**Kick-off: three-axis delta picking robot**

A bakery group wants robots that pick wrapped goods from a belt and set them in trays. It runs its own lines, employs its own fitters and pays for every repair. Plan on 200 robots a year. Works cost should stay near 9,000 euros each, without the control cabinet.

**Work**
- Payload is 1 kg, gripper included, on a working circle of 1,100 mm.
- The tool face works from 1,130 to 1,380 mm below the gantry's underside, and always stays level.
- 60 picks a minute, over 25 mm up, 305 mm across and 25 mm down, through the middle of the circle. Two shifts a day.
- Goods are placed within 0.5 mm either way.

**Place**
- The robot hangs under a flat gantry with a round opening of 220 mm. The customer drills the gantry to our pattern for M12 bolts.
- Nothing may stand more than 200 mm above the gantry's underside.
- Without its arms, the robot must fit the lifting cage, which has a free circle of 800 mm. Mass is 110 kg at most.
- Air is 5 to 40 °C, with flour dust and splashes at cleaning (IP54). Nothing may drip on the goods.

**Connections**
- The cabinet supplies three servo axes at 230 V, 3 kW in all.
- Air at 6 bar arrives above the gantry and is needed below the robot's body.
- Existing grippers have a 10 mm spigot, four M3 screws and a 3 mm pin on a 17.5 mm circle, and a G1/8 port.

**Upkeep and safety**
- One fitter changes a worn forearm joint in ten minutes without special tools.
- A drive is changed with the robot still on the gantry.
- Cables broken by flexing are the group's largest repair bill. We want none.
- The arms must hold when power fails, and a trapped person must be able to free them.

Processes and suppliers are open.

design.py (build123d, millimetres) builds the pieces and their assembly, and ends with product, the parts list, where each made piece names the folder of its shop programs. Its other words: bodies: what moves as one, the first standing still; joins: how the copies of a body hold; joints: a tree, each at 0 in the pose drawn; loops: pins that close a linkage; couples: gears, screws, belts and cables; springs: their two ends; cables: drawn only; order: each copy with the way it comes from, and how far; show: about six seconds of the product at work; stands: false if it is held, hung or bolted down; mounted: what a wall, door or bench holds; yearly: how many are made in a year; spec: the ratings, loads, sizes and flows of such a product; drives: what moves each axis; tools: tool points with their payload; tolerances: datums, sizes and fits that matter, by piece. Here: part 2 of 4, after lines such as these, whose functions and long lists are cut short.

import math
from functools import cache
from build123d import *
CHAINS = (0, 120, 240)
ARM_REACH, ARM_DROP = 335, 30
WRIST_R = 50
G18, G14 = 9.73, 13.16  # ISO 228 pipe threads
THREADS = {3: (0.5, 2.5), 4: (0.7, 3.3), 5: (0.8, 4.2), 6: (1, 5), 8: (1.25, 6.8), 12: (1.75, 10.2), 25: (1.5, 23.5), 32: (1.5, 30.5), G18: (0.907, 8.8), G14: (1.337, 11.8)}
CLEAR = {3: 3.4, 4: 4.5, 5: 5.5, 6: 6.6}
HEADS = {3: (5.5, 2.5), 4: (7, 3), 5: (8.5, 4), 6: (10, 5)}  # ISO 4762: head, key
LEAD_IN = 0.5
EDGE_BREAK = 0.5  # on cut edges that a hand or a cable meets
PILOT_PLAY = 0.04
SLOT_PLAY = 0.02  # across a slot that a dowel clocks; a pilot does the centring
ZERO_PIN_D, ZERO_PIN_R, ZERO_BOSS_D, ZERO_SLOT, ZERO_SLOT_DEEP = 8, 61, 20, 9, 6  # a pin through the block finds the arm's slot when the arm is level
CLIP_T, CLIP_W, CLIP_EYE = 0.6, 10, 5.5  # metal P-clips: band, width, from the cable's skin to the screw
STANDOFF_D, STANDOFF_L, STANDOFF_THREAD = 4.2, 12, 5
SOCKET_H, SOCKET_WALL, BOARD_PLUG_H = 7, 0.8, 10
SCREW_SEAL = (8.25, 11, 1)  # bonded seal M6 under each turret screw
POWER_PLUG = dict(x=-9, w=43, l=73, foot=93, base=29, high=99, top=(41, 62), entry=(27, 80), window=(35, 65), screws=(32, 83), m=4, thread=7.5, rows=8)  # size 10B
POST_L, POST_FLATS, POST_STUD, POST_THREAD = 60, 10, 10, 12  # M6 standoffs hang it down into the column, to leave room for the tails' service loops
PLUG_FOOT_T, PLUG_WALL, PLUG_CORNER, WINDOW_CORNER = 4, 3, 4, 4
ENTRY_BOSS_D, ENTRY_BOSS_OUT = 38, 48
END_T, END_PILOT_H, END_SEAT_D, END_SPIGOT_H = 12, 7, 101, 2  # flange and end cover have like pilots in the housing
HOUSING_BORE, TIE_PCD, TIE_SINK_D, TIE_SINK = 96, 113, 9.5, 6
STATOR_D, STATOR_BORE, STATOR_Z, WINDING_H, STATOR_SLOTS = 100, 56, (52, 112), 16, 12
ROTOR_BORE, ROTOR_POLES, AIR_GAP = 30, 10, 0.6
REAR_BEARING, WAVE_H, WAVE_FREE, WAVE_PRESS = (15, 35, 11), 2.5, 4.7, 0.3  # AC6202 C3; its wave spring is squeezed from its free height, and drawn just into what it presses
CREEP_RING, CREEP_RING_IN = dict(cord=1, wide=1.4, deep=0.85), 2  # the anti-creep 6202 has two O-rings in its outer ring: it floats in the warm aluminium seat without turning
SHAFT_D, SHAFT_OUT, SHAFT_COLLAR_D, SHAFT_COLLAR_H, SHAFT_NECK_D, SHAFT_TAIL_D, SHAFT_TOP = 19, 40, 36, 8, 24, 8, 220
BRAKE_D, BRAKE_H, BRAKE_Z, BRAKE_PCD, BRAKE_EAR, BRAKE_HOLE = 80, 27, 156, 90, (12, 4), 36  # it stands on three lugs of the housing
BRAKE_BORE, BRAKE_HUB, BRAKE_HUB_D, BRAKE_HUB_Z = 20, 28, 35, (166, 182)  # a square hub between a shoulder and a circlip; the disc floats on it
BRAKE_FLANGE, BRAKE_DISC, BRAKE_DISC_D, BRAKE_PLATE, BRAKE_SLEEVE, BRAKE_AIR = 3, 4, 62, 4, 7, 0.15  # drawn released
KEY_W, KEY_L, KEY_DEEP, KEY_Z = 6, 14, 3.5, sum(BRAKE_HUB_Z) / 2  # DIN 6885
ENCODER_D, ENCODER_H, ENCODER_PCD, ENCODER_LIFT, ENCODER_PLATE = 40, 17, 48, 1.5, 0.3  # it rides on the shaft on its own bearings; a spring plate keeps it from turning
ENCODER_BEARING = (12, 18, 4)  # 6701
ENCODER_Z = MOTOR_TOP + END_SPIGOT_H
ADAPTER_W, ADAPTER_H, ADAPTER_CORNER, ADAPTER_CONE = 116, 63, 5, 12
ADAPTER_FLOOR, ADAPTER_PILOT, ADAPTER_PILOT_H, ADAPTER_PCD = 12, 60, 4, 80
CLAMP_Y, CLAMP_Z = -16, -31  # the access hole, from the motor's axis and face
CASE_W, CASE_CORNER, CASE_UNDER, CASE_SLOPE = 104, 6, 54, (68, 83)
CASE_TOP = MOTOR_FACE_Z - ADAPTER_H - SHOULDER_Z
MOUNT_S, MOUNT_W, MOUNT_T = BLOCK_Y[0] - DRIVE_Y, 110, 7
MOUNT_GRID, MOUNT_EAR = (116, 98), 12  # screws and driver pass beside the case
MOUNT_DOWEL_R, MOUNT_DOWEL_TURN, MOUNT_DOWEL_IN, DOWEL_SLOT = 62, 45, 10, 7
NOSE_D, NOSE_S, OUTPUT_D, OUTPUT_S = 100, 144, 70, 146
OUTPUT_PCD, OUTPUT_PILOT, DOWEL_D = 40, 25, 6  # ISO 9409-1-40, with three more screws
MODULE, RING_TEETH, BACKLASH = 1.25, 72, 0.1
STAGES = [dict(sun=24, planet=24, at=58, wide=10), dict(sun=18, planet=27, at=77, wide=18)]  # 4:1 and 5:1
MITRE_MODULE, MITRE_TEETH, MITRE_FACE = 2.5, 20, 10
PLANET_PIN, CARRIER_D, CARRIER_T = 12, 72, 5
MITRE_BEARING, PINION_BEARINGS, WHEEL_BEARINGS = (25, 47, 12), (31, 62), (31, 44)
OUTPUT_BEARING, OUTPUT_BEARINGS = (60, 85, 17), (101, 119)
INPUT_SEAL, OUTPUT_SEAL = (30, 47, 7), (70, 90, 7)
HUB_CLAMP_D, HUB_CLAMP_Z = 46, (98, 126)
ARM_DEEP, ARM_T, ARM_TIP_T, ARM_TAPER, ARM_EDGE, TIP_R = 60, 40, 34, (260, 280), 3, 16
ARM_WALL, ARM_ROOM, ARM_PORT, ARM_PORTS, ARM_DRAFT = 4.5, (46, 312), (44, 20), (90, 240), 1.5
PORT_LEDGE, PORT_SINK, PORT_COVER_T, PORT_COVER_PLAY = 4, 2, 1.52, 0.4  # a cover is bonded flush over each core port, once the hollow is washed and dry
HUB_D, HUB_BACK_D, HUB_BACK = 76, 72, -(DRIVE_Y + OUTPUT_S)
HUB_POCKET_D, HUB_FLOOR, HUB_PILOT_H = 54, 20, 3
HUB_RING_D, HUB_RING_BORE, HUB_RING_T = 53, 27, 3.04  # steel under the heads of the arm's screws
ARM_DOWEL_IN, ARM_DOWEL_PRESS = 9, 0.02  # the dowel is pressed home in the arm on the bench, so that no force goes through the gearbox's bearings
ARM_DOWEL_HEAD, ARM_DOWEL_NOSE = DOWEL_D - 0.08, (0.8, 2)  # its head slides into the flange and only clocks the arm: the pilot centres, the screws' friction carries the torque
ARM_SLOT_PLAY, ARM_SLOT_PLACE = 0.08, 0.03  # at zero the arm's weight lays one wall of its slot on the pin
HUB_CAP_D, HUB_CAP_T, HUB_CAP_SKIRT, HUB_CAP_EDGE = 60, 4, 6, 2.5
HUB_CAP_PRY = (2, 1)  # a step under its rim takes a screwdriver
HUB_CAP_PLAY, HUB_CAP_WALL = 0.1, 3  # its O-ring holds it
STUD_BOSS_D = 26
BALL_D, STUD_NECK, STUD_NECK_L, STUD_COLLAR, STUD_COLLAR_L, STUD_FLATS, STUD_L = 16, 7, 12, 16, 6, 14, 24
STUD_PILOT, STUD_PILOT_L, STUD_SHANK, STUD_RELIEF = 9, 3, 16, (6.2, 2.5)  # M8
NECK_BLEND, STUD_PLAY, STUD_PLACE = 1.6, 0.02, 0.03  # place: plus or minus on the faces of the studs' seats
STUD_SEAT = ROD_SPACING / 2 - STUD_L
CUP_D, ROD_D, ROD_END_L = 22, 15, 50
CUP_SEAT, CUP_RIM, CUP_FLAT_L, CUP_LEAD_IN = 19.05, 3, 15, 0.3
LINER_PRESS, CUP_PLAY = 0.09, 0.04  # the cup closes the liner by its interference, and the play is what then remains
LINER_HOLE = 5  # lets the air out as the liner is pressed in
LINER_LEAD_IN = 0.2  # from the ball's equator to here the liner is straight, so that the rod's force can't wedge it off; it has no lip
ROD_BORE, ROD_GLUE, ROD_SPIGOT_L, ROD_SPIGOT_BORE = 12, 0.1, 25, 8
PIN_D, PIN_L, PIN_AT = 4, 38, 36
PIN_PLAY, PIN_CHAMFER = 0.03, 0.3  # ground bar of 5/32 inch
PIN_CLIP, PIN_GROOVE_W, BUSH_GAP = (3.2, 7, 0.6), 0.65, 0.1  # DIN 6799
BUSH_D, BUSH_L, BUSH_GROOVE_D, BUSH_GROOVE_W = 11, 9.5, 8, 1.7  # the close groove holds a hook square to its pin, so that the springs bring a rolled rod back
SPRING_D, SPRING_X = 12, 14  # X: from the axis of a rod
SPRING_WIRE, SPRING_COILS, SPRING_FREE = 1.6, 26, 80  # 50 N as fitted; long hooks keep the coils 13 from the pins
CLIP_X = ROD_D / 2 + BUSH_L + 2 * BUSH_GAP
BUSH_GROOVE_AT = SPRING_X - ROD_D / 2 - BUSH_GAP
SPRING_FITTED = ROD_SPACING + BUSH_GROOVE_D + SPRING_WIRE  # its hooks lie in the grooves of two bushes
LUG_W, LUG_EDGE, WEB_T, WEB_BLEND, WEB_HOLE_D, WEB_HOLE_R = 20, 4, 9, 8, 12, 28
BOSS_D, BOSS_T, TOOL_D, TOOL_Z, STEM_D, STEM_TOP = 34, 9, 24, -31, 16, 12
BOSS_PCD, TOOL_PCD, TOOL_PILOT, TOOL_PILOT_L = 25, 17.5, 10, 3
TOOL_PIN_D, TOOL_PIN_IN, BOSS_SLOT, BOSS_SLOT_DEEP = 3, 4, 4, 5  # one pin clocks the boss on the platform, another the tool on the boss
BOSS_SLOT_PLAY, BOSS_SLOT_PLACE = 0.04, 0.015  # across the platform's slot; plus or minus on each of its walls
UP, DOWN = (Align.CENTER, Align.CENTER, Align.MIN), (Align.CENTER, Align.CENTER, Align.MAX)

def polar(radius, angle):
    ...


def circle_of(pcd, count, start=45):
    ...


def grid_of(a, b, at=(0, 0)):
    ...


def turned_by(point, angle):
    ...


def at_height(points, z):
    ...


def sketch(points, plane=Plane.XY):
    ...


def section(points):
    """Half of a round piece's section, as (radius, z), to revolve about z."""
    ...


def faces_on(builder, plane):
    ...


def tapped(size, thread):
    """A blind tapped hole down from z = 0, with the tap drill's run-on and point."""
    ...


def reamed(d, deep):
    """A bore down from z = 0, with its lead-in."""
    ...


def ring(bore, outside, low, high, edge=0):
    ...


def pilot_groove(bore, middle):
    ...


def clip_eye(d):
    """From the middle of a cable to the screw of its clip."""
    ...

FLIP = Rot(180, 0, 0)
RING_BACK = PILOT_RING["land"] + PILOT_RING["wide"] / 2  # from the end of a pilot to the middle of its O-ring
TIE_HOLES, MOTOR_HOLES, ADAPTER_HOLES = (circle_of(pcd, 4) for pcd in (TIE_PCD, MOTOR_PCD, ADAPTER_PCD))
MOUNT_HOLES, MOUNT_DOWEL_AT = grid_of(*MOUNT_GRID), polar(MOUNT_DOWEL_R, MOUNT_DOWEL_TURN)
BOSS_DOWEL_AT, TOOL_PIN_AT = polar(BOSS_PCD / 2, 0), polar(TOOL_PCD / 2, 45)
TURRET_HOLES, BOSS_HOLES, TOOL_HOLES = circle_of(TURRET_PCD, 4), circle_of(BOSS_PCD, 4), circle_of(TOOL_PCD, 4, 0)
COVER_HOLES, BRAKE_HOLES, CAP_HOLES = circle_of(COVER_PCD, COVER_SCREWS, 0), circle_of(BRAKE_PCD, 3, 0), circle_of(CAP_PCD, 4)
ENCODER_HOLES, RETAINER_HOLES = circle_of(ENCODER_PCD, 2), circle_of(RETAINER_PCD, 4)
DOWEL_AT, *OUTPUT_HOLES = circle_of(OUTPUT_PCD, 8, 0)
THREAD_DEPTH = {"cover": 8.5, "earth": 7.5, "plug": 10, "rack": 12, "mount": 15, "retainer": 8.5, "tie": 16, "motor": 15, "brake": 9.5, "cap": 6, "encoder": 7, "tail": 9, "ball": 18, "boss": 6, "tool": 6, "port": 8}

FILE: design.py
# ---------------------------------------------------------------- arm, rods, platform

def arm_outline(grow=0):
    """The arm from the side: a round hub, a level beam, and a tip that curves down to the elbow."""
    top, hub, tip = ARM_DEEP / 2 + grow, HUB_D / 2 + grow, TIP_R + grow
    bend_x, heel, blend = ARM_REACH + TIP_R - ARM_DEEP, 6 - grow, 20 - grow
    heel_x = ARM_REACH - math.sqrt((tip + heel) ** 2 - (heel + grow) ** 2)
    heel_turn = math.degrees(math.acos((heel + grow) / (tip + heel)))
    blend_x = math.sqrt((hub + blend) ** 2 - (top + blend) ** 2)
    blend_turn = math.degrees(math.acos((top + blend) / (hub + blend)))
    on_heel = lambda turn: (heel_x + polar(heel, 90 - turn)[0], -top - heel + polar(heel, 90 - turn)[1])
    on_blend = lambda turn, side: (blend_x + polar(blend, -90 - turn)[0], side * (top + blend + polar(blend, -90 - turn)[1]))
    crown = polar(ARM_DEEP + grow, 45)
    return [(*on_blend(0, -1), on_blend(blend_turn / 2, -1)), on_heel(0), (*on_heel(heel_turn), on_heel(heel_turn / 2)), (ARM_REACH + tip, -ARM_DROP, (ARM_REACH, -ARM_DROP - tip)),
            (bend_x, top, (bend_x + crown[0], crown[1] - ARM_DROP)), on_blend(0, 1), (*on_blend(blend_turn, 1), on_blend(blend_turn / 2, 1)), (*on_blend(blend_turn, -1), (-hub, 0))]


def arm_plan(less=0):
    """The arm from above: it thins toward its tip."""
    half = [(-HUB_D, ARM_T / 2 - less), (ARM_TAPER[0], ARM_T / 2 - less), (ARM_TAPER[1], ARM_TIP_T / 2 - less), (ARM_REACH + ARM_DEEP, ARM_TIP_T / 2 - less)]
    return sketch(half + [(x, -z) for x, z in half[::-1]], Plane.XZ)


@cache
def arm_body():
    """The arm's outside as it leaves the sand, drafted from its middle plane."""
    lean = ARM_T * math.tan(math.radians(ARM_DRAFT))
    with BuildPart() as arm:
        loft([sketch(arm_outline(-lean), Plane.XY.offset(-ARM_T)), sketch(arm_outline()), sketch(arm_outline(-lean), Plane.XY.offset(ARM_T))], ruled=True)
        extrude(arm_plan(), ARM_DEEP, both=True, mode=Mode.INTERSECT)
        fillet([e for e in arm.edges() if min(abs(v.Z) for v in e.vertices()) > ARM_TIP_T / 4 and e.length > 1e-3 and not (abs(e.tangent_at(0.5).Y) > 0.999 and e.geom_type == GeomType.LINE)], ARM_EDGE)
        with Locations((0, 0, ARM_T / 2 - ARM_EDGE)):
            Cone(HUB_BACK_D / 2, HUB_BACK_D / 2 - 0.5, HUB_BACK - ARM_T / 2 + ARM_EDGE, align=UP)
        with Locations((ZERO_PIN_R, 0, ARM_T / 2)):
            Cone(ZERO_BOSS_D / 2, ZERO_BOSS_D / 2 - 0.5, HUB_BACK - ARM_T / 2, align=UP)
        with Locations(Pos(ARM_REACH, -ARM_DROP, 0), Pos(ARM_REACH, -ARM_DROP, 0) * FLIP):
            Cone(STUD_BOSS_D / 2, STUD_BOSS_D / 2 - 1, STUD_SEAT, align=UP)
    return arm.part


@cache
def arm_core(beyond=0):
    """The arm's hollow, with the two ports in its underside that carry the core."""
    inner = ARM_DEEP / 2 - ARM_WALL
    with BuildPart() as core:
        extrude(sketch([(ARM_ROOM[0], -inner, 10), (ARM_ROOM[1], -inner, 6), (ARM_ROOM[1] + 12, 0, 6), (ARM_ROOM[1] - 8, inner, 30), (ARM_ROOM[0], inner, 10)]), ARM_T, both=True)
        extrude(arm_plan(ARM_WALL), ARM_DEEP, both=True, mode=Mode.INTERSECT)
        fillet([e for e in core.edges() if e.vertices()[0].Z * e.vertices()[-1].Z > 0 and not (abs(e.tangent_at(0.5).Y) > 0.999 and e.geom_type == GeomType.LINE)], ARM_EDGE)
        with BuildSketch(Plane.XZ):
            with Locations(*[(x, 0) for x in ARM_PORTS]):
                SlotOverall(*ARM_PORT)
        extrude(amount=ARM_DEEP / 2 + 1 + beyond)
    return core.part


HUB_PILOT = [(0, HUB_BACK), ((OUTPUT_PILOT - PILOT_PLAY) / 2, HUB_BACK), ((OUTPUT_PILOT - PILOT_PLAY) / 2, HUB_BACK + HUB_PILOT_H, -LEAD_IN), (0, HUB_BACK + HUB_PILOT_H)]
ARM_DOWEL_HOLE, ZERO_SLOT_W = DOWEL_D - ARM_DOWEL_PRESS, ZERO_PIN_D + ARM_SLOT_PLAY
PORT_REBATE, PORT_FLOOR = [side + 2 * PORT_LEDGE for side in ARM_PORT], PORT_SINK - ARM_DEEP / 2
PORT_RIM = PORT_REBATE[1] / 4 * math.tan(math.radians(ARM_DRAFT)) - ARM_DEEP / 2  # the mean level of a rebate's rim in the drafted underside
PORT_COVER = [side - PORT_COVER_PLAY for side in PORT_REBATE]


@cache
def make_upper_arm():
    with BuildPart() as arm:
        add(arm_body())
        add(arm_core(), mode=Mode.SUBTRACT)
        chamfer([edge for z in (HUB_BACK, STUD_SEAT, -STUD_SEAT) for edge in faces_on(arm, Plane.XY.offset(z)).edges()], EDGE_BREAK)
        revolve(section(HUB_PILOT), Axis.Z)
        with Locations(Pos(0, 0, -ARM_T / 2) * FLIP):
            add(reamed(HUB_POCKET_D, ARM_T / 2 + HUB_BACK - HUB_FLOOR), mode=Mode.SUBTRACT)
        with Locations(*OUTPUT_HOLES):
            Hole(CLEAR[6] / 2)
        with BuildSketch(Plane.XZ.offset(-PORT_FLOOR)):  # rebates for the port covers
            with Locations(*[(x, 0) for x in ARM_PORTS]):
                SlotOverall(*PORT_REBATE)
        extrude(amount=2 * PORT_SINK, mode=Mode.SUBTRACT)
        with BuildSketch(Plane.XZ.offset(-PORT_RIM - EDGE_BREAK)):  # their broken rims
            with Locations(*[(x, 0) for x in ARM_PORTS]):
                SlotOverall(*PORT_REBATE)
        extrude(amount=2 * EDGE_BREAK, taper=-45, mode=Mode.SUBTRACT)
        with Locations((*DOWEL_AT, HUB_BACK)):
            add(reamed(ARM_DOWEL_HOLE, ARM_DOWEL_IN), mode=Mode.SUBTRACT)
        with BuildSketch(Plane.XY.offset(HUB_BACK)):
            with Locations((ZERO_PIN_R, 0)):
                SlotOverall(ZERO_SLOT, ZERO_SLOT_W)
        extrude(amount=-ZERO_SLOT_DEEP, mode=Mode.SUBTRACT)
        with Locations((ARM_REACH, -ARM_DROP, 0)):
            Hole(THREADS[8][1] / 2)
            with Locations(Pos(0, 0, STUD_SEAT), Pos(0, 0, -STUD_SEAT) * FLIP):
                Cylinder(8 / 2, THREAD_DEPTH["ball"], align=DOWN, mode=Mode.SUBTRACT)
                add(reamed(STUD_PILOT, STUD_PILOT_L + 1), mode=Mode.SUBTRACT)
    return arm.part


@cache
def make_port_cover():
    with BuildPart() as cover:
        with BuildSketch():
            SlotOverall(*PORT_COVER)
        extrude(amount=PORT_COVER_T)
    return cover.part


@cache
def make_hub_ring():
    with BuildPart() as hub_ring:
        revolve(ring(HUB_RING_BORE, HUB_RING_D, 0, HUB_RING_T), Axis.Z)
        with Locations(DOWEL_AT, *OUTPUT_HOLES):  # one hole more than screws, so that it goes in any way round
            Hole(CLEAR[6] / 2)
    return hub_ring.part


HUB_CAP_FIT, HUB_CAP_SEAT = HUB_POCKET_D - HUB_CAP_PLAY, HUB_CAP_D / 2 - HUB_CAP_PRY[0]
HUB_CAP_OUTSIDE = [(HUB_CAP_FIT / 2, -HUB_CAP_SKIRT, -LEAD_IN), (HUB_CAP_FIT / 2, 0), (HUB_CAP_SEAT, 0), (HUB_CAP_SEAT, HUB_CAP_PRY[1]), (HUB_CAP_D / 2, HUB_CAP_PRY[1]),
                   (HUB_CAP_D / 2, HUB_CAP_T, HUB_CAP_EDGE), (0, HUB_CAP_T)]
HUB_CAP_INSIDE = [(0, 1), (HUB_POCKET_D / 2 - HUB_CAP_WALL, 1, 1), (HUB_POCKET_D / 2 - HUB_CAP_WALL, -HUB_CAP_SKIRT)]
HUB_CAP_RING_Z = RING_BACK - HUB_CAP_SKIRT


@cache
def make_hub_cap():
    with BuildPart() as cap:
        revolve(section(HUB_CAP_OUTSIDE + HUB_CAP_INSIDE), Axis.Z)
        revolve(pilot_groove(HUB_POCKET_D, HUB_CAP_RING_Z), Axis.Z, mode=Mode.SUBTRACT)
    return cap.part


BALL_END = -math.degrees(math.acos((STUD_NECK / 2 + NECK_BLEND) / (BALL_D / 2 + NECK_BLEND)))  # the latitude at which the ball runs into its neck
NECK_CENTRE = Vector(polar(BALL_D / 2 + NECK_BLEND, BALL_END))
STUD_HEAD = [(STUD_COLLAR / 2, STUD_COLLAR_L - STUD_L), (STUD_NECK / 2, -STUD_NECK_L, 2), (STUD_NECK / 2, NECK_CENTRE.Y),
             (*polar(BALL_D / 2, BALL_END), tuple(NECK_CENTRE - Vector(polar(NECK_BLEND, BALL_END / 2)))[:2]), (0, BALL_D / 2, (BALL_D / 2, 0))]
STUD_TAIL = [(0, -STUD_L - STUD_SHANK), (8 / 2, -STUD_L - STUD_SHANK, -1), (8 / 2, -STUD_L - STUD_PILOT_L - STUD_RELIEF[1]), (STUD_RELIEF[0] / 2, -STUD_L - STUD_PILOT_L - STUD_RELIEF[1]),
             (STUD_RELIEF[0] / 2, -STUD_L - STUD_PILOT_L), ((STUD_PILOT - STUD_PLAY) / 2, -STUD_L - STUD_PILOT_L, -0.3), ((STUD_PILOT - STUD_PLAY) / 2, -STUD_L), (STUD_COLLAR / 2, -STUD_L, -0.3)]


@cache
def make_ball_stud():
    with BuildPart() as stud:
        revolve(section(STUD_TAIL + STUD_HEAD), Axis.Z)
        with Locations(*[(side * (STUD_FLATS + STUD_COLLAR) / 2, 0, -STUD_L) for side in (-1, 1)]):  # spanner flats
            Box(STUD_COLLAR, STUD_COLLAR, STUD_L - STUD_NECK_L, align=UP, mode=Mode.SUBTRACT)
    return stud.part


CUP_NECK_Z = math.sqrt(CUP_D**2 - ROD_D**2) / 2
ROD_END_TOP = ROD_END_L + ROD_SPIGOT_L
ROD_END_PROFILE = [(0, -CUP_D / 2), (ROD_D / 2, CUP_NECK_Z, (CUP_D / 2, 0)), (ROD_D / 2, ROD_END_L), ((ROD_BORE - ROD_GLUE) / 2, ROD_END_L), ((ROD_BORE - ROD_GLUE) / 2, ROD_END_TOP, -LEAD_IN), (0, ROD_END_TOP)]
CUP_TURN = Rot(-90, 0, 0)  # from a liner's axis to the rod end's y


def cup(diameter, rim):
    """A half ball above z = 0 with a straight rim and its lead-in below."""
    return [(0, -rim), (diameter / 2 + CUP_LEAD_IN, -rim), (diameter / 2, CUP_LEAD_IN - rim), (diameter / 2, diameter / 2, diameter / 2), (0, diameter / 2)]


@cache
def make_rod_end():
    with BuildPart() as end:
        revolve(section(ROD_END_PROFILE), Axis.Z)
        with Locations((0, -CUP_RIM, CUP_FLAT_L)):  # room for the stud to swing
            Box(2 * CUP_D, CUP_D, 2 * CUP_D, align=(Align.CENTER, Align.MAX, Align.MAX), mode=Mode.SUBTRACT)
        revolve(CUP_TURN * section(cup(CUP_SEAT, CUP_RIM)), Axis.Y, mode=Mode.SUBTRACT)
        with Locations(Location((0, 0, PIN_AT), (0, 90, 0))):
            Hole(PIN_D / 2)
        with Locations((0, 0, ROD_END_TOP)):
            Cylinder(ROD_SPIGOT_BORE / 2, ROD_SPIGOT_L, align=DOWN, mode=Mode.SUBTRACT)
    return end.part


LINER_D, LINER_BORE = CUP_SEAT + LINER_PRESS, BALL_D + LINER_PRESS + CUP_PLAY
on_pole_hole = lambda d: (LINER_HOLE / 2, math.sqrt(d**2 - LINER_HOLE**2) / 2)
LINER_OUTSIDE = [(LINER_D / 2, -CUP_RIM), (LINER_D / 2, 0), (*on_pole_hole(LINER_D), polar(LINER_D / 2, 45))]
LINER_INSIDE = [on_pole_hole(LINER_BORE), (LINER_BORE / 2, 0, polar(LINER_BORE / 2, 45)), (LINER_BORE / 2, LINER_LEAD_IN - CUP_RIM), (LINER_BORE / 2 + LINER_LEAD_IN, -CUP_RIM)]


@cache
def make_cup_liner():
    with BuildPart() as liner:
        revolve(section(LINER_OUTSIDE + LINER_INSIDE), Axis.Z)
    return liner.part


PIN_PROFILE = [(0, -PIN_L / 2), ((PIN_D - PIN_PLAY) / 2, -PIN_L / 2, -PIN_CHAMFER), ((PIN_D - PIN_PLAY) / 2, PIN_L / 2, -PIN_CHAMFER), (0, PIN_L / 2)]


@cache
def make_spring_pin():
    """Slides through the rod end; a bush turns on each end, behind a clip."""
    with BuildPart() as pin:
        revolve(section(PIN_PROFILE), Axis.Z)
        for side in (-1, 1):
            revolve(section(grid_of(2, PIN_GROOVE_W, (PIN_CLIP[0] / 2 + 1, side * (CLIP_X + PIN_GROOVE_W / 2)))), Axis.Z, mode=Mode.SUBTRACT)
    return pin.part


@cache
def make_spring_bush():
    """Its long end, on z = 0, keeps the spring off the rod."""
    with BuildPart() as bush:
        revolve(ring(PIN_D, BUSH_D, 0, BUSH_L), Axis.Z)
        revolve(ring(BUSH_GROOVE_D, BUSH_D, BUSH_GROOVE_AT - BUSH_GROOVE_W / 2, BUSH_GROOVE_AT + BUSH_GROOVE_W / 2), Axis.Z, mode=Mode.SUBTRACT)
    return bush.part


def platform_outline():
    """Three lugs for the ball studs, joined by a web."""
    inner, outer = WRIST_R - LUG_W / 2, WRIST_R + LUG_W / 2
    return [(*turned_by(point, chain), r) for chain in CHAINS for point, r in (((inner - WEB_BLEND, -STUD_SEAT), WEB_BLEND), ((outer, -STUD_SEAT), 1), ((outer, STUD_SEAT), 1), ((inner - WEB_BLEND, STUD_SEAT), WEB_BLEND))]


WEB_TOP = WEB_T - LUG_W / 2
WEB_HOLES = circle_of(2 * WEB_HOLE_R, 3, 0)


@cache
def make_platform():
    with BuildPart() as platform:
        extrude(sketch(platform_outline(), Plane.XY.offset(-LUG_W / 2)), WEB_T, dir=(0, 0, 1))
        inner, outer = WRIST_R - LUG_W / 2, WRIST_R + LUG_W / 2
        for chain in CHAINS:
            turn = Rot(0, 0, chain)
            extrude(turn * sketch([(inner, WEB_TOP), (outer, WEB_TOP), (outer, LUG_W / 2, -LUG_EDGE), (inner, LUG_W / 2, -LUG_EDGE)], Plane.XZ), STUD_SEAT, both=True)
        extrude(sketch(platform_outline()), LUG_W, both=True, mode=Mode.INTERSECT)
        for chain in CHAINS:
            with Locations(*[Rot(0, 0, chain) * Location((WRIST_R, side * STUD_SEAT, 0), (-90 * side, 0, 0)) for side in (-1, 1)]):
                Cylinder(THREADS[8][1] / 2, STUD_SEAT, align=DOWN, mode=Mode.SUBTRACT)
                Cylinder(8 / 2, THREAD_DEPTH["ball"], align=DOWN, mode=Mode.SUBTRACT)
                add(reamed(STUD_PILOT, STUD_PILOT_L + 1), mode=Mode.SUBTRACT)
        with Locations(Pos(0, 0, -LUG_W / 2) * FLIP):
            add(reamed(STEM_D, LUG_W), mode=Mode.SUBTRACT)
        with Locations(*BOSS_HOLES):
            Hole(CLEAR[3] / 2)
        with BuildSketch(Plane.XY.offset(-LUG_W / 2)):
            with Locations(BOSS_DOWEL_AT):
                SlotOverall(BOSS_SLOT, TOOL_PIN_D + BOSS_SLOT_PLAY)
        extrude(amount=BOSS_SLOT_DEEP, mode=Mode.SUBTRACT)
        with Locations(*WEB_HOLES):
            Hole(WEB_HOLE_D / 2)
    return platform.part


BOSS_Z = -LUG_W / 2
BOSS_NOSE = [(0, TOOL_Z), (TOOL_D / 2, TOOL_Z, -1), (TOOL_D / 2, BOSS_Z - BOSS_T, 1), (BOSS_D / 2, BOSS_Z - BOSS_T, -1.5)]
BOSS_STEM = [(BOSS_D / 2, BOSS_Z, -LEAD_IN), ((STEM_D - PILOT_PLAY) / 2, BOSS_Z), ((STEM_D - PILOT_PLAY) / 2, STEM_TOP, -LEAD_IN), (0, STEM_TOP)]


@cache
def make_tool_boss():
    with BuildPart() as boss:
        revolve(section(BOSS_NOSE + BOSS_STEM), Axis.Z)
        Hole(THREADS[G18][1] / 2)  # air or vacuum passes from the fitting above to the G1/8 port below
        with Locations((0, 0, STEM_TOP)):
            Cylinder(G18 / 2, THREAD_DEPTH["port"], align=DOWN, mode=Mode.SUBTRACT)
        with Locations(*at_height(BOSS_HOLES, BOSS_Z)):
            add(tapped(3, THREAD_DEPTH["boss"]), mode=Mode.SUBTRACT)
        with Locations((*BOSS_DOWEL_AT, BOSS_Z), Pos(*TOOL_PIN_AT, TOOL_Z) * FLIP):
            add(reamed(TOOL_PIN_D, TOOL_PIN_IN + 1), mode=Mode.SUBTRACT)
        with Locations(Pos(0, 0, TOOL_Z) * FLIP):
            add(reamed(TOOL_PILOT, TOOL_PILOT_L), mode=Mode.SUBTRACT)
            Cylinder(G18 / 2, TOOL_PILOT_L + THREAD_DEPTH["port"], align=DOWN, mode=Mode.SUBTRACT)
            with Locations(*TOOL_HOLES):
                add(tapped(3, THREAD_DEPTH["tool"]), mode=Mode.SUBTRACT)
    return boss.part


@cache
def make_tension_spring():
    """The room that its coils and two hooks fill, as fitted"""
    with BuildPart() as spring:
        Cylinder(SPRING_D / 2, SPRING_FITTED, align=UP)
        Hole(SPRING_D / 2 - SPRING_WIRE)
    return spring.part


# ---------------------------------------------------------------- bought: fasteners, bearings, seals

def hexagon(flats, z=0):
    return sketch(circle_of(flats / math.cos(math.radians(30)), 6, 0), Plane.XY.offset(z))


@cache
def make_cap_screw(size, length):  # ISO 4762
    head, key = HEADS[size]
    with BuildPart() as screw:
        revolve(section([(0, -length), (size / 2, -length, -0.1 * size), (size / 2, 0), (head / 2, 0), (head / 2, size, -0.1 * size), (0, size)]), Axis.Z)
        extrude(hexagon(key, size), 0.55 * size, dir=(0, 0, -1), mode=Mode.SUBTRACT)
    return screw.part


@cache
def make_set_screw(size, length):  # ISO 4026
    with BuildPart() as screw:
        revolve(section([(0, -length), (size / 2, -length, -0.6), (size / 2, 0), (0, 0)]), Axis.Z)
        extrude(hexagon(size / 2), 0.4 * size, dir=(0, 0, -1), mode=Mode.SUBTRACT)
    return screw.part


@cache
def make_nut(size, flats, high):
    with BuildPart() as nut:
        revolve(section([(size / 2, 0), (0.578 * flats, 0, -0.078 * flats), (0.578 * flats, high, -0.078 * flats), (size / 2, high)]), Axis.Z)
        extrude(hexagon(flats), high, dir=(0, 0, 1), mode=Mode.INTERSECT)
    return nut.part


@cache
def make_dowel(d, length):  # ISO 2338
    with BuildPart() as pin:
        revolve(section([(0, 0), (d / 2, 0, -0.1 * d), (d / 2, length, -0.1 * d), (0, length)]), Axis.Z)
    return pin.part


@cache
def make_stepped_pin():
    """Its shank is below z = 0, its head with a tapered nose above."""
    shank, head, tip = DOWEL_D / 2, ARM_DOWEL_HEAD / 2, DOWEL_L - ARM_DOWEL_IN
    with BuildPart() as pin:
        revolve(section([(0, -ARM_DOWEL_IN), (shank, -ARM_DOWEL_IN, -0.1 * DOWEL_D), (shank, 0), (head, 0), (head, tip - ARM_DOWEL_NOSE[1]), (head - ARM_DOWEL_NOSE[0], tip), (0, tip)]), Axis.Z)
    return pin.part


@cache
def make_standoff():
    with BuildPart() as standoff:
        Cylinder(STANDOFF_D / 2, STANDOFF_L, align=UP)  # its thin head sinks flush into the sheet, and is not drawn
        with Locations((0, 0, STANDOFF_L)):
            Cylinder(3 / 2, STANDOFF_THREAD, align=DOWN, mode=Mode.SUBTRACT)
    return standoff.part


@cache
def make_post():
    """A hexagon standoff M6, its stud below z = 0."""
    pitch = THREADS[6][0]
    neck = 6 / 2 - 0.65 * pitch
    with BuildPart() as post:
        revolve(section([(0, -POST_STUD), (6 / 2, -POST_STUD, -0.6), (6 / 2, -1.5 * pitch), (neck, -1.5 * pitch), (neck, 0), (0.59 * POST_FLATS, 0, -0.8), (0.59 * POST_FLATS, POST_L, -0.8),
                         (6 / 2, POST_L), (6 / 2, POST_L - POST_THREAD), (0, POST_L - POST_THREAD)]), Axis.Z)
        extrude(Rot(0, 0, 30) * hexagon(POST_FLATS), POST_L, both=True, mode=Mode.INTERSECT)
    return post.part


@cache
def make_p_clip(d):
    """It lies on z = 0, round a cable along y; its tail points along x."""
    with BuildPart() as clip:
        with BuildSketch(Plane.XZ):
            Rectangle(clip_eye(d) + CLIP_W / 2 - 1, 2 * CLIP_T, align=(Align.MIN, Align.MIN))
            with Locations((0, d / 2 + CLIP_T)):
                Circle(d / 2 + CLIP_T)
                Circle(d / 2, mode=Mode.SUBTRACT)
        extrude(amount=CLIP_W / 2, both=True)
        with Locations((clip_eye(d), 0)):
            Hole(CLEAR[3] / 2)
    return clip.part


LUGS, LUG_T, LUG_REACH = {4: (8, 4.3), 5: (9.5, 4.9)}, 0.8, 17  # by screw: ring and sleeve
LOCK_WASHERS = {4: (4.1, 7.6, 0.9), 5: (5.1, 9.2, 1.2)}


@cache
def make_ring_terminal(size):
    eye, sleeve = LUGS[size]
    with BuildPart() as terminal:
        with BuildSketch():
            Circle(eye / 2)
            Rectangle(8, 3.4, align=(Align.MIN, Align.CENTER))
            Circle((size + 0.3) / 2, mode=Mode.SUBTRACT)
        extrude(amount=LUG_T)
        with Locations(Location((LUG_REACH, 0, sleeve / 2 + 0.05), (0, 90, 0))):
            Cylinder(sleeve / 2, 10, align=DOWN)
            Cylinder(sleeve / 2 - 0.75, 6, align=DOWN, mode=Mode.SUBTRACT)
    return terminal.part


def race(size):
    """The pitch radius of a ball bearing, its balls' radius, and the inner ring's rim."""
    bore, outside, _ = size
    return (bore + outside) / 4, 0.14 * (outside - bore), bore / 2 + 0.16 * (outside - bore)


@cache
def make_bearing_inner(size):
    pitch, ball, rim = race(size)
    with BuildPart() as inner:
        revolve(ring(size[0], 2 * rim, 0, size[2], 0.3), Axis.Z)
        with Locations((0, 0, size[2] / 2)):
            Torus(pitch, ball + 0.1, mode=Mode.SUBTRACT)
    return inner.part


@cache
def make_bearing_outer(size):
    """The outer ring, with its balls and shields."""
    (pitch, ball, rim), (_, outside, wide) = race(size), size
    with BuildPart() as outer:
        revolve(section([(rim + 0.05, 0.3), (2 * pitch - rim, 0.3), (2 * pitch - rim, 0), (outside / 2, 0, -0.3), (outside / 2, wide, -0.3), (2 * pitch - rim, wide), (2 * pitch - rim, wide - 0.3), (rim + 0.05, wide - 0.3),
                         (rim + 0.05, wide - 1.3), (2 * pitch - rim, wide - 1.3), (2 * pitch - rim, 1.3), (rim + 0.05, 1.3)]), Axis.Z)
        with Locations(*at_height(circle_of(2 * pitch, 9, 20), wide / 2)):
            Sphere(ball)
    return outer.part


CREEP_ROOT, CREEP_RINGS = REAR_BEARING[1] - 2 * CREEP_RING["deep"], (CREEP_RING_IN, REAR_BEARING[2] - CREEP_RING_IN)


@cache
def make_rear_bearing_outer():
    with BuildPart() as outer:
        add(make_bearing_outer(REAR_BEARING))
        for z in CREEP_RINGS:
            revolve(ring(CREEP_ROOT, REAR_BEARING[1], z - CREEP_RING["wide"] / 2, z + CREEP_RING["wide"] / 2), Axis.Z, mode=Mode.SUBTRACT)
    return outer.part

@cache
def make_shaft_seal(size):
    """Air side on z = 0; the sprung lip is drawn as it stands before the shaft spreads it."""
    r, room, wide = size[0] / 2, (size[1] - size[0]) / 2, size[2]
    rim = [(0.93, 0), (1, 0.1), (1, 0.9), (0.93, 1), (0.76, 1), (0.72, 0.95), (0.72, 0.28)]
    lip = [(0.3, 0.28), (0.25, 0.42), (0.3, 0.56), (0.3, 0.76), (0.36, 0.8), (0.36, 0.88), (0.3, 0.95), (0.23, 0.95), (-0.04, 0.72), (0.205, 0.28), (0.22, 0)]
    with BuildPart() as seal:
        revolve(section([(r + a * room, b * wide) for a, b in rim] + [(r + a * wide, b * wide) for a, b in lip]), Axis.Z)
    return seal.part


@cache
def make_o_ring(bore, cord):
    with BuildPart() as o_ring:
        Torus((bore + cord) / 2, cord / 2)
    return o_ring.part


@cache
def make_flat_ring(bore, outside, thick):
    with BuildPart() as washer:
        revolve(ring(bore, outside, 0, thick), Axis.Z)
    return washer.part


@cache
def make_bonded_seal_lip():
    """The rubber inside a bonded seal's steel ring, before it is squeezed."""
    (steel, _, thick), bore = SCREW_SEAL, 6.7
    flank = [(bore / 2, 0.3), (bore / 2 + 0.2, -0.15), (bore / 2 + 0.4, -0.15), (steel / 2, 0)]
    with BuildPart() as lip:
        revolve(section(flank + [(r, thick - z) for r, z in flank[::-1]]), Axis.Z)
    return lip.part


@cache
def make_spring_washer(bore, outside, thick):  # DIN 127 B, pressed flat
    with BuildPart() as washer:
        revolve(ring(bore, outside, 0, thick), Axis.Z)
        with Locations(Location((outside / 2, 0, thick / 2), (30, 0, 0))):
            Box(outside - bore + 1, 0.3, 4 * thick, mode=Mode.SUBTRACT)
    return washer.part


@cache
def make_e_clip():  # DIN 6799
    groove, outside, thick = PIN_CLIP
    with BuildPart() as clip:
        with BuildSketch():
            Circle(outside / 2)
            Circle(groove / 2, mode=Mode.SUBTRACT)
            Rectangle(outside, 0.85 * groove, align=(Align.MIN, Align.CENTER), mode=Mode.SUBTRACT)
        extrude(amount=thick)
    return clip.part


@cache
def make_shaft_circlip(size, lug, gap):
    inner = size[0] / 2
    with BuildPart() as clip:
        with BuildSketch():
            with Locations((0, 0.6)):
                Circle(inner + lug - 2)
            Rectangle(gap + 8, inner + lug, align=(Align.CENTER, Align.MAX))
            Circle(inner + lug, mode=Mode.INTERSECT)
            Circle(inner, mode=Mode.SUBTRACT)
            Rectangle(gap, 2 * inner, align=(Align.CENTER, Align.MAX), mode=Mode.SUBTRACT)
            with Locations(*[(side * (gap / 2 + 2), -math.sqrt((inner + lug - 2) ** 2 - (gap / 2 + 2) ** 2)) for side in (-1, 1)]):
                Circle(1, mode=Mode.SUBTRACT)
        extrude(amount=size[1])
    return clip.part


@cache
def make_wave_washer():
    wave, turns = (WAVE_H + WAVE_PRESS - 0.4) / 2, range(0, 360, 10)
    rims = [Edge.make_spline([(*polar(d / 2, a), wave + polar(wave, 3 * a)[0]) for a in turns], periodic=True) for d in (29, 34.6)]
    with BuildPart() as washer:
        extrude(Face.make_surface_from_curves(*rims), amount=0.4, dir=(0, 0, 1))
    return washer.part


@cache
def make_brake_key():
    with BuildPart() as key:
        with BuildSketch():
            SlotOverall(KEY_L, KEY_W)
        extrude(amount=KEY_W)
        chamfer(key.edges().group_by(Axis.Z)[0] + key.edges().group_by(Axis.Z)[-1], 0.3)
    return key.part


# ---------------------------------------------------------------- bought: the motor's active parts

WINDING_ID, WINDING_OD = STATOR_BORE + 4, HOUSING_BORE - 3
SMALL_WALL, SMALL_PLAY = 1, 0.2
# The plugs in a motor: where the socket's mouth is (the plug comes from -x), the plug's length and section, and how deep it goes in.
WINDING_PLUG = dict(at=Pos(2, 29, 135), size=(18, 12, 10), lap=8)
BRAKE_PLUG = dict(at=Rot(0, 0, -35) * Pos(0, -30, BRAKE_Z + BRAKE_H + 2.5), size=(10, 6, 3), lap=5)  # on top of the brake, just under the rim of the open housing
ENCODER_PLUG = dict(at=Pos(-1, -24, ENCODER_Z + 11.5), size=(10, 7, 4), lap=5)


def small_socket(plug):
    """A socket with its keyway, as part of the unit that it feeds."""
    (_, wide, high), from_mouth = plug["size"], (Align.MIN, Align.CENTER, Align.CENTER)
    with BuildPart() as socket:
        with Locations(plug["at"]):
            Box(plug["lap"] + 3, wide + 2 * SMALL_WALL, high + 2 * SMALL_WALL, align=from_mouth)
            Box(plug["lap"], wide + SMALL_PLAY, high + SMALL_PLAY, align=from_mouth, mode=Mode.SUBTRACT)
            with Locations((0, 0, high / 2)):
                Box(plug["lap"], 2 + SMALL_PLAY, 4 * SMALL_WALL, align=from_mouth, mode=Mode.SUBTRACT)
    return socket.part


def make_small_plug(plug):
    (long, wide, high), from_tip = plug["size"], (Align.MAX, Align.CENTER, Align.CENTER)
    with BuildPart() as part:
        with Locations((plug["lap"], 0, 0)):
            Box(long, wide, high, align=from_tip)
            with Locations((0, 0, high / 2)):  # key and latch
                Box(long - 2, 2, 2 * SMALL_WALL, align=from_tip)
    return part.part


def slots(play=0):
    """The stator's slots between its teeth."""
    mouth, root = WINDING_ID / 2 + play, WINDING_OD / 2 - 3 - play
    return [Rot(0, 0, (k + 0.5) * 360 / STATOR_SLOTS) * sketch([(mouth, play - 4), (root, play - 7.5), (root, 7.5 - play), (mouth, 4 - play)], Plane.XY.offset(STATOR_Z[0])) for k in range(STATOR_SLOTS)]


@cache
def make_stator_stack():
    with BuildPart() as stack:
        revolve(ring(STATOR_BORE, STATOR_D, *STATOR_Z), Axis.Z)
        extrude(slots(), STATOR_Z[1] - STATOR_Z[0], dir=(0, 0, 1), mode=Mode.SUBTRACT)
    return stack.part


@cache
def make_stator_winding():
    """Copper in the slots, both end windings, and the socket of the three phases and of the thermistor that is potted in them."""
    with BuildPart() as winding:
        extrude(slots(0.1), STATOR_Z[1] - STATOR_Z[0], dir=(0, 0, 1))
        for foot, crown in ((STATOR_Z[0], STATOR_Z[0] - WINDING_H), (STATOR_Z[1], STATOR_Z[1] + WINDING_H)):
            revolve(section([(WINDING_ID / 2, foot), (WINDING_OD / 2, foot), (WINDING_OD / 2, crown, -4), (WINDING_ID / 2, crown, -4)]), Axis.Z)
        add(small_socket(WINDING_PLUG))
        with Locations(WINDING_PLUG["at"] * Pos(0, 0, -WINDING_PLUG["size"][2] / 2 - SMALL_WALL)):  # its foot
            Box(WINDING_PLUG["lap"], WINDING_PLUG["size"][1], 4, align=(Align.MIN, Align.CENTER, Align.MAX))
    return winding.part


@cache
def make_rotor():
    outer = STATOR_BORE / 2 - AIR_GAP
    with BuildPart() as rotor:
        revolve(ring(ROTOR_BORE, 2 * outer, *STATOR_Z), Axis.Z)
        with Locations((0, 0, STATOR_Z[0])):
            with PolarLocations(outer, ROTOR_POLES):  # between the magnets
                Box(7, 2, STATOR_Z[1] - STATOR_Z[0], align=UP, mode=Mode.SUBTRACT)
    return rotor.part


BRAKE_TOP = BRAKE_Z + BRAKE_H
BRAKE_DISC_Z = BRAKE_TOP - BRAKE_FLANGE - BRAKE_DISC


@cache
def make_brake_body():
    """Coil, armature and flange, tied by three sleeves; its three ears are piloted in the housing's bore."""
    plate = BRAKE_DISC_Z - BRAKE_PLATE
    with BuildPart() as brake:
        with BuildSketch(Plane.XY.offset(BRAKE_Z)):
            with PolarLocations(BRAKE_PCD / 2, len(BRAKE_HOLES)):
                Rectangle(2 * BRAKE_EAR[0], BRAKE_EAR[0])
                Circle(CLEAR[4] / 2, mode=Mode.SUBTRACT)
            Circle(END_SEAT_D / 2 - 0.05, mode=Mode.INTERSECT)
        extrude(amount=BRAKE_EAR[1])
        for low, high in ((BRAKE_Z, plate - 0.2), (plate, BRAKE_DISC_Z), (BRAKE_TOP - BRAKE_FLANGE, BRAKE_TOP)):
            revolve(ring(BRAKE_HOLE, BRAKE_D, low, high), Axis.Z)
        with Locations(*at_height(circle_of(BRAKE_D - BRAKE_SLEEVE - 2, 3, 60), BRAKE_Z)):
            Cylinder(BRAKE_SLEEVE / 2, BRAKE_H, align=UP)
        add(small_socket(BRAKE_PLUG))
    return brake.part


@cache
def make_brake_disc():
    with BuildPart() as disc:
        with BuildSketch(Plane.XY.offset(BRAKE_DISC_Z + BRAKE_AIR)):
            Circle(BRAKE_DISC_D / 2)
            RectangleRounded(BRAKE_HUB + 0.06, BRAKE_HUB + 0.06, 2, rotation=45, mode=Mode.SUBTRACT)
        extrude(amount=BRAKE_DISC - 2 * BRAKE_AIR)
    return disc.part


@cache
def make_brake_hub():
    """Square with round corners, and chamfered to find the key and the disc."""
    low, high = BRAKE_HUB_Z
    with BuildPart() as hub:
        with BuildSketch(Plane.XY.offset(low)):
            RectangleRounded(BRAKE_HUB, BRAKE_HUB, (BRAKE_HUB * math.sqrt(2) - BRAKE_HUB_D) / 2 / (math.sqrt(2) - 1), rotation=45)
            Circle(BRAKE_BORE / 2, mode=Mode.SUBTRACT)
        extrude(amount=high - low)
        chamfer(hub.faces().sort_by(Axis.Z)[-1].outer_wire().edges(), 1)
        chamfer(hub.faces().sort_by(Axis.Z)[0].inner_wires()[0].edges(), LEAD_IN)
        Box(BRAKE_BORE / 2 + 2.8, KEY_W + SLOT_PLAY, high, align=(Align.MIN, Align.CENTER, Align.MIN), mode=Mode.SUBTRACT)
    return hub.part


ENCODER_HUB_D, ENCODER_HUB_H = 14, SHAFT_TOP - ENCODER_Z + 2.5
ENCODER_BEARINGS = ENCODER_LIFT, ENCODER_LIFT + ENCODER_BEARING[2] + 0.5
ENCODER_DISC_Z = ENCODER_BEARINGS[1] + ENCODER_BEARING[2]


@cache
def make_encoder_case():
    seat, eye, wall, between = ENCODER_BEARING[1] / 2, ENCODER_HUB_D / 2 + 0.5, ENCODER_D / 2 - 1.5, ENCODER_BEARINGS[0] + ENCODER_BEARING[2]
    with BuildPart() as case:
        revolve(section([(seat, ENCODER_LIFT), (ENCODER_D / 2, ENCODER_LIFT), (ENCODER_D / 2, ENCODER_H, -1), (eye, ENCODER_H), (eye, ENCODER_H - 1), (wall, ENCODER_H - 1), (wall, ENCODER_LIFT + 2),
                         (seat + 2, ENCODER_LIFT + 2), (seat + 2, ENCODER_DISC_Z), (seat, ENCODER_DISC_Z), (seat, ENCODER_BEARINGS[1]), (seat - 0.8, ENCODER_BEARINGS[1]), (seat - 0.8, between), (seat, between)]), Axis.Z)
        with Locations((0, 0, -ENCODER_Z)):
            add(small_socket(ENCODER_PLUG))
    return case.part


@cache
def make_encoder_spring_plate():
    """Stiff about the axis, and soft in every other way: its rim is slit between the tabs that hold the case and its two feet."""
    rim, foot, under = ENCODER_D / 2, ENCODER_PCD / 2, ENCODER_LIFT - ENCODER_PLATE
    leg = [(rim - 1, under), (rim, under), (rim, 0), (foot + 4, 0), (foot + 4, ENCODER_PLATE), (rim + ENCODER_PLATE, ENCODER_PLATE), (rim + ENCODER_PLATE, ENCODER_LIFT), (rim - 1, ENCODER_LIFT)]
    with BuildPart() as plate:
        with BuildSketch(Plane.XY.offset(under)):
            Circle(rim)
            Circle(rim - 3, mode=Mode.SUBTRACT)
            Circle(rim - 4)
            Rectangle(2 * rim - 2, 6, rotation=-45)
            Circle(ENCODER_BEARING[1] / 2 + 1, mode=Mode.SUBTRACT)
        extrude(amount=ENCODER_PLATE)
        for turn in (45, 225):
            extrude(Rot(0, 0, turn) * sketch(leg, Plane.XZ), 3.5, both=True)
        with Locations(*ENCODER_HOLES):
            Hole(CLEAR[3] / 2)
    return plate.part


@cache
def make_encoder_board():
    under = ENCODER_HUB_H + 0.5
    with BuildPart() as board:
        revolve(ring(ENCODER_HUB_D + 1, ENCODER_D - 3, under, under + 1.2), Axis.Z)
        with PolarLocations(12.5, 3):  # reader, counter and line driver
            with Locations((0, 0, under + 1.2)):
                Box(6, 7, 1.2, align=UP)
    return board.part


@cache
def make_encoder_disc():
    seat, glass = ENCODER_BEARING[0] / 2, ENCODER_DISC_Z + 0.5
    with BuildPart() as disc:
        revolve(section([(SHAFT_TAIL_D / 2, 0.5, -0.3), (seat, 0.5), (seat, ENCODER_DISC_Z), (ENCODER_HUB_D / 2 - 0.2, ENCODER_DISC_Z), (ENCODER_HUB_D / 2 - 0.2, glass), (ENCODER_D / 2 - 3, glass), (ENCODER_D / 2 - 3, glass + 1.5),
                         (ENCODER_HUB_D / 2, glass + 1.5), (ENCODER_HUB_D / 2, ENCODER_HUB_H), (CLEAR[4] / 2, ENCODER_HUB_H), (CLEAR[4] / 2, SHAFT_TOP - ENCODER_Z), (SHAFT_TAIL_D / 2, SHAFT_TOP - ENCODER_Z)]), Axis.Z)
    return disc.part


# ---------------------------------------------------------------- bought: gearbox

def tooth(module, teeth, thinner, tip=1, root=1.25):
    """One involute tooth about the x axis, as (radius, degrees) up its flank."""
    pitch = module * teeth / 2
    base, involute = pitch * math.cos(math.radians(20)), lambda a: math.tan(a) - a
    half = lambda r: math.degrees((math.pi * module / 2 - thinner) / 2 / pitch + involute(math.radians(20)) - involute(math.acos(min(base / r, 1))))
    return [(r, half(r)) for r in (pitch - root * module, pitch - module / 2, pitch, pitch + module / 2, pitch + tip * module)]


def gear(teeth, z, start=0, **form):
    flank, points = tooth(MODULE, teeth, **{"thinner": BACKLASH, **form}), []
    for k in range(teeth):
        at = lambda i, side: polar(flank[i][0], start + k * 360 / teeth + side * flank[i][1])
        points += [at(0, -1), at(1, -1), (*at(4, -1), at(2, -1)), at(4, 1), (*at(1, 1), at(2, 1)), at(0, 1)]
    return sketch(points, Plane.XY.offset(z))


@cache
def mitre_gear(start):
    """A mitre gear above the crossing of the axes."""
    cone = MITRE_MODULE * MITRE_TEETH / math.sqrt(2)
    toe, flank = 1 - MITRE_FACE / cone, tooth(MITRE_MODULE, MITRE_TEETH * math.sqrt(2), 2 * BACKLASH, root=1.6)
    on_back = lambda u, v=0: Vector(u / math.sqrt(2), v, (2 * cone - u) / math.sqrt(2))
    heel = [on_back(*polar(r, side * a)) for side in (-1, 1) for r, a in flank[::-side]]
    root = on_back(cone - 1.25 * MITRE_MODULE)
    with BuildPart() as wheel:
        revolve(section([(0, root.Z * toe), (root.X * toe, root.Z * toe), (root.X, root.Z), (root.X - 2, root.Z + 2), (0, root.Z + 2)]), Axis.Z)
        with PolarLocations(0, MITRE_TEETH, start):
            add(Solid.make_loft([Wire.make_polygon([p * (f * 0.999) for p in heel]) for f in (1, toe + 0.01)], ruled=True))
    return wheel.part


def orbit(stage):
    return MODULE * (stage["sun"] + stage["planet"]) / 2


@cache
def make_gearbox_case():
    half, (run, rise), wall = CASE_W / 2, CASE_SLOPE, 6
    side = lambda less: [(half, less - CASE_UNDER), (half, CASE_TOP), (less - half, CASE_TOP), (less - half, rise - CASE_UNDER + less / 3), (run - half + less / 2, less - CASE_UNDER)]
    bore = MITRE_BEARING[1]
    with BuildPart() as case:
        extrude(sketch(side(0), Plane.YZ), half, both=True)
        chamfer([e for e in case.edges() if abs(abs(e.center().X) - half) < 0.01 and e.center().Y < half - 1 and e.center().Z < CASE_TOP - 1], CASE_CORNER)
        with Locations((0, 0, CASE_TOP)):
            Cylinder((ADAPTER_PILOT - PILOT_PLAY) / 2, ADAPTER_PILOT_H, align=UP)
            with Locations(*ADAPTER_HOLES):
                Cylinder(6 / 2, 16, align=DOWN, mode=Mode.SUBTRACT)
        room = PINION_BEARINGS[0] - 1
        extrude(sketch([(room, wall - CASE_UNDER), (room, room), (wall - half, room), (run - half + wall, wall - CASE_UNDER)], Plane.YZ), half - wall, both=True, mode=Mode.SUBTRACT)
        Cylinder(bore / 2, CASE_TOP + ADAPTER_PILOT_H, align=UP, mode=Mode.SUBTRACT)
        with Locations(CUP_TURN):
            Cylinder(bore / 2, half, align=UP, mode=Mode.SUBTRACT)
    return case.part


@cache
def make_gearbox_ring():
    """The steel housing of both planetary stages: flange, ring gear and nose."""
    back, (first, second) = CASE_W / 2, STAGES
    with BuildPart() as housing:
        extrude(sketch(grid_of(CASE_W, 2 * CASE_UNDER), Plane.XY.offset(back)), MOUNT_S - MOUNT_T - back, dir=(0, 0, 1))
        with BuildSketch(Plane.XY.offset(MOUNT_S - MOUNT_T)):
            Rectangle(MOUNT_W, MOUNT_W)
            with GridLocations(0, MOUNT_GRID[1], 1, 2):
                SlotCenterToCenter(MOUNT_GRID[0], MOUNT_EAR)
        extrude(amount=MOUNT_T)
        with BuildSketch(Plane.XY.offset(MOUNT_S)):
            with Locations(MOUNT_DOWEL_AT):
                SlotOverall(DOWEL_SLOT, DOWEL_D + SLOT_PLAY, rotation=MOUNT_DOWEL_TURN)
        extrude(amount=-MOUNT_T, mode=Mode.SUBTRACT)
        revolve(section([(0, MOUNT_S), ((NOSE_D - PILOT_PLAY) / 2, MOUNT_S), ((NOSE_D - PILOT_PLAY) / 2, NOSE_S, -LEAD_IN), (0, NOSE_S)]), Axis.Z)
        with Locations(*MOUNT_HOLES):
            Hole(CLEAR[6] / 2)
        teeth_from, teeth_to = first["at"] - 1, second["at"] + second["wide"] + 0.5
        extrude(gear(RING_TEETH, teeth_from, 180 / RING_TEETH, thinner=-BACKLASH, tip=1.25, root=1), teeth_to - teeth_from, dir=(0, 0, 1), mode=Mode.SUBTRACT)
        between, seal = OUTPUT_BEARINGS[0] + OUTPUT_BEARING[2], NOSE_S - OUTPUT_SEAL[2]
        revolve(section([(0, teeth_to), (OUTPUT_BEARING[1] / 2, teeth_to), (OUTPUT_BEARING[1] / 2, between), (OUTPUT_BEARING[1] / 2 - 3, between), (OUTPUT_BEARING[1] / 2 - 3, OUTPUT_BEARINGS[1]),
                         (OUTPUT_BEARING[1] / 2, OUTPUT_BEARINGS[1]), (OUTPUT_BEARING[1] / 2, seal), (OUTPUT_SEAL[1] / 2, seal), (OUTPUT_SEAL[1] / 2, NOSE_S), (0, NOSE_S)]), Axis.Z, mode=Mode.SUBTRACT)
        Cylinder(MITRE_BEARING[1] / 2, teeth_from, align=UP, mode=Mode.SUBTRACT)
    return housing.part


CLAMP_SCREW_Z, CLAMP_SCREW_SEAT = CASE_TOP + ADAPTER_H + CLAMP_Z, 7


@cache
def make_gearbox_pinion():
    """The input shaft: mitre pinion below, slit clamp hub above."""
    seat, shoulder, (low, high) = MITRE_BEARING[0] / 2, PINION_BEARINGS[1] + MITRE_BEARING[2], HUB_CLAMP_Z
    with BuildPart() as pinion:
        add(mitre_gear(0))
        revolve(section([(0, 28), (seat + 3, 28), (seat + 3, PINION_BEARINGS[0]), (seat, PINION_BEARINGS[0]), (seat, shoulder), (INPUT_SEAL[0] / 2, shoulder), (INPUT_SEAL[0] / 2, low), (HUB_CLAMP_D / 2, low, -1),
                         (HUB_CLAMP_D / 2, high, -1), (SHAFT_D / 2, high, -LEAD_IN), (SHAFT_D / 2, low + 5), (0, low + 5)]), Axis.Z)
        with Locations((0, 0, low + 8)):
            Box(1.5, HUB_CLAMP_D, high, align=(Align.CENTER, Align.MAX, Align.MIN), mode=Mode.SUBTRACT)
            Box(HUB_CLAMP_D, HUB_CLAMP_D, 1.5, align=(Align.CENTER, Align.MAX, Align.CENTER), mode=Mode.SUBTRACT)
        with Locations(Location((0, CLAMP_Y, CLAMP_SCREW_Z), (0, 90, 0))):
            Cylinder(5 / 2, HUB_CLAMP_D, align=DOWN, mode=Mode.SUBTRACT)
            Cylinder(CLEAR[5] / 2, HUB_CLAMP_D, align=UP, mode=Mode.SUBTRACT)
            with Locations((0, 0, CLAMP_SCREW_SEAT)):
                Cylinder(TIE_SINK_D / 2, HUB_CLAMP_D, align=UP, mode=Mode.SUBTRACT)
    return pinion.part


@cache
def make_gearbox_wheel():
    """The mitre wheel, with the first sun on its shaft."""
    seat, stage = MITRE_BEARING[0] / 2, STAGES[0]
    with BuildPart() as wheel:
        add(mitre_gear(180 / MITRE_TEETH))
        revolve(section([(0, 28), (seat + 3, 28), (seat + 3, WHEEL_BEARINGS[0]), (seat, WHEEL_BEARINGS[0]), (seat, stage["at"]), (0, stage["at"])]), Axis.Z)
        extrude(gear(stage["sun"], stage["at"]), stage["wide"], dir=(0, 0, 1))
    return wheel.part


@cache
def make_gearbox_planet(number):
    stage = STAGES[number]
    with BuildPart() as planet:
        extrude(gear(stage["planet"], stage["at"], 180 / stage["planet"]), stage["wide"], dir=(0, 0, 1))
        Hole(PLANET_PIN / 2 + 0.03)
    return planet.part


def carrier(stage):
    """A carrier's plate, with three headed pins for its planets."""
    top = stage["at"] + stage["wide"] + 0.2
    with BuildPart() as part:
        with Locations((0, 0, top)):
            Cylinder(CARRIER_D / 2, CARRIER_T, align=UP)
        with Locations(*at_height(circle_of(2 * orbit(stage), 3, 0), stage["at"] - 0.1)):
            Cylinder(PLANET_PIN / 2, stage["wide"] + 1, align=UP)
            Cylinder(PLANET_PIN / 2 + 2, 0.6, align=DOWN)
    return part.part


@cache
def make_gearbox_carrier():
    """The first carrier, with the second sun."""
    first, second = STAGES
    foot = first["at"] + first["wide"] + CARRIER_T
    with BuildPart() as part:
        add(carrier(first))
        extrude(gear(second["sun"], foot, 180 / second["sun"]), second["at"] + second["wide"] - foot, dir=(0, 0, 1))
    return part.part


OUTPUT_THREAD, DOWEL_IN = 13, 8


@cache
def make_gearbox_output():
    """The second carrier, which is the output flange."""
    seat, shoulder = OUTPUT_BEARING[0] / 2, OUTPUT_BEARINGS[1] + OUTPUT_BEARING[2]
    with BuildPart() as output:
        add(carrier(STAGES[1]))
        revolve(section([(0, OUTPUT_BEARINGS[0] - 1), (seat + 3, OUTPUT_BEARINGS[0] - 1), (seat + 3, OUTPUT_BEARINGS[0]), (seat, OUTPUT_BEARINGS[0]), (seat, shoulder), (OUTPUT_D / 2, shoulder),
                         (OUTPUT_D / 2, OUTPUT_S, -LEAD_IN), (0, OUTPUT_S)]), Axis.Z)
        with Locations((0, 0, OUTPUT_S)):
            add(reamed(OUTPUT_PILOT, 30), mode=Mode.SUBTRACT)
            with Locations(*OUTPUT_HOLES):
                Cylinder(6 / 2, OUTPUT_THREAD, align=DOWN, mode=Mode.SUBTRACT)
            with Locations(DOWEL_AT):
                Cylinder(DOWEL_D / 2, DOWEL_IN, align=DOWN, mode=Mode.SUBTRACT)
    return output.part


@cache
def make_taper_cone():
    """Inner ring and rollers, wide end on z = 0."""
    bore, _, wide = OUTPUT_BEARING
    with BuildPart() as cone:
        revolve(section([(bore / 2, 0), (bore / 2 + 6, 0), (bore / 2 + 6, 2), (bore / 2 + 9.9, 3), (bore / 2 + 7.5, wide - 2), (bore / 2 + 4, wide - 2), (bore / 2 + 4, wide), (bore / 2, wide)]), Axis.Z)
    return cone.part


@cache
def make_taper_cup():
    bore, outside, wide = OUTPUT_BEARING
    with BuildPart() as cup_ring:
        revolve(section([(bore / 2 + 9.95, 3), (outside / 2, 3), (outside / 2, wide), (bore / 2 + 7.15, wide)]), Axis.Z)
    return cup_ring.part


# ---------------------------------------------------------------- bought: connectors, air fittings, conduit, tube

def rounded_box(size, z, corner=PLUG_CORNER):
    return sketch([(x, y, corner) for x, y in grid_of(*size)], Plane.XY.offset(z))


def make_plug_base(plug):
    """Its flange gasket and its seal to the hood are drawn as part of it"""
    with BuildPart() as base:
        extrude(rounded_box((plug["w"], plug["foot"]), 0, 2), PLUG_FOOT_T, dir=(0, 0, 1))
        extrude(rounded_box((plug["w"], plug["l"]), 0), plug["base"], dir=(0, 0, 1))
        extrude(rounded_box(plug["window"], 0, 2), plug["base"], dir=(0, 0, 1), mode=Mode.SUBTRACT)
        with Locations(*grid_of(*plug["screws"])):
            Hole(CLEAR[plug["m"]] / 2)
    return base.part


def contacts(plug):
    return [(i * plug["window"][0] / 4, (j - (plug["rows"] - 1) / 2) * plug["window"][1] / (plug["rows"] + 2)) for i in (-1, 0, 1) for j in range(plug["rows"])]


def make_plug_pins(plug):
    """The pin insert in the base."""
    with BuildPart() as insert:
        extrude(rounded_box(plug["window"], 8, 2), plug["base"] - 8, dir=(0, 0, 1))
        with Locations(*at_height(contacts(plug), plug["base"])):
            Box(2.4, 2.4, 9, align=UP)
    return insert.part


def make_plug_sockets(plug):
    """The socket insert in the hood."""
    with BuildPart() as insert:
        extrude(rounded_box(plug["window"], plug["base"], 2), 20, dir=(0, 0, 1))
        with Locations(*at_height(contacts(plug), plug["base"])):
            Box(3, 3, 20, align=UP, mode=Mode.SUBTRACT)
    return insert.part


def make_plug_hood(plug):
    shoulder, (entry, entry_z) = plug["base"] + 22, plug["entry"]
    less = lambda size: (size[0] - 2 * PLUG_WALL, size[1] - 2 * PLUG_WALL)
    with BuildPart() as hood:
        loft([rounded_box((plug["w"], plug["l"]), plug["base"]), rounded_box((plug["w"], plug["l"]), shoulder), rounded_box(plug["top"], plug["high"])], ruled=True)
        fillet(hood.edges().group_by(Axis.Z)[-1], 2)
        if plug is POWER_PLUG:
            with Locations(Location((0, 0, entry_z), (90, 0, 0))):
                Cylinder(ENTRY_BOSS_D / 2 - 0.5, ENTRY_BOSS_OUT, align=UP)
        loft([rounded_box(plug["window"], plug["base"], 2), rounded_box(plug["window"], shoulder, 2), rounded_box(less(plug["top"]), plug["high"] - PLUG_WALL, 2)], ruled=True, mode=Mode.SUBTRACT)
        with Locations(Location((0, 0, entry_z), (90, 0, 0))):
            Cylinder(entry / 2, plug["l"], align=UP, mode=Mode.SUBTRACT)
    return hood.part


def socket_room(poles):
    pitch, columns, rows = poles
    return pitch * (columns - 1) + 3.2, pitch * (rows - 1) + 4.2


@cache
def make_board_socket(poles):
    (pitch, columns, rows), (long, wide) = poles, socket_room(poles)
    with BuildPart() as socket:
        Box(long + 2 * SOCKET_WALL, wide + 2 * SOCKET_WALL, SOCKET_H, align=UP)
        with Locations((0, 0, 2)):
            Box(long, wide, SOCKET_H, align=UP, mode=Mode.SUBTRACT)
            with Locations((0, -wide / 2)):  # keyway
                Box(3, 3 * SOCKET_WALL, SOCKET_H, align=UP, mode=Mode.SUBTRACT)
            with GridLocations(pitch, pitch, columns, rows):
                Box(0.64, 0.64, 4, align=UP)
    return socket.part
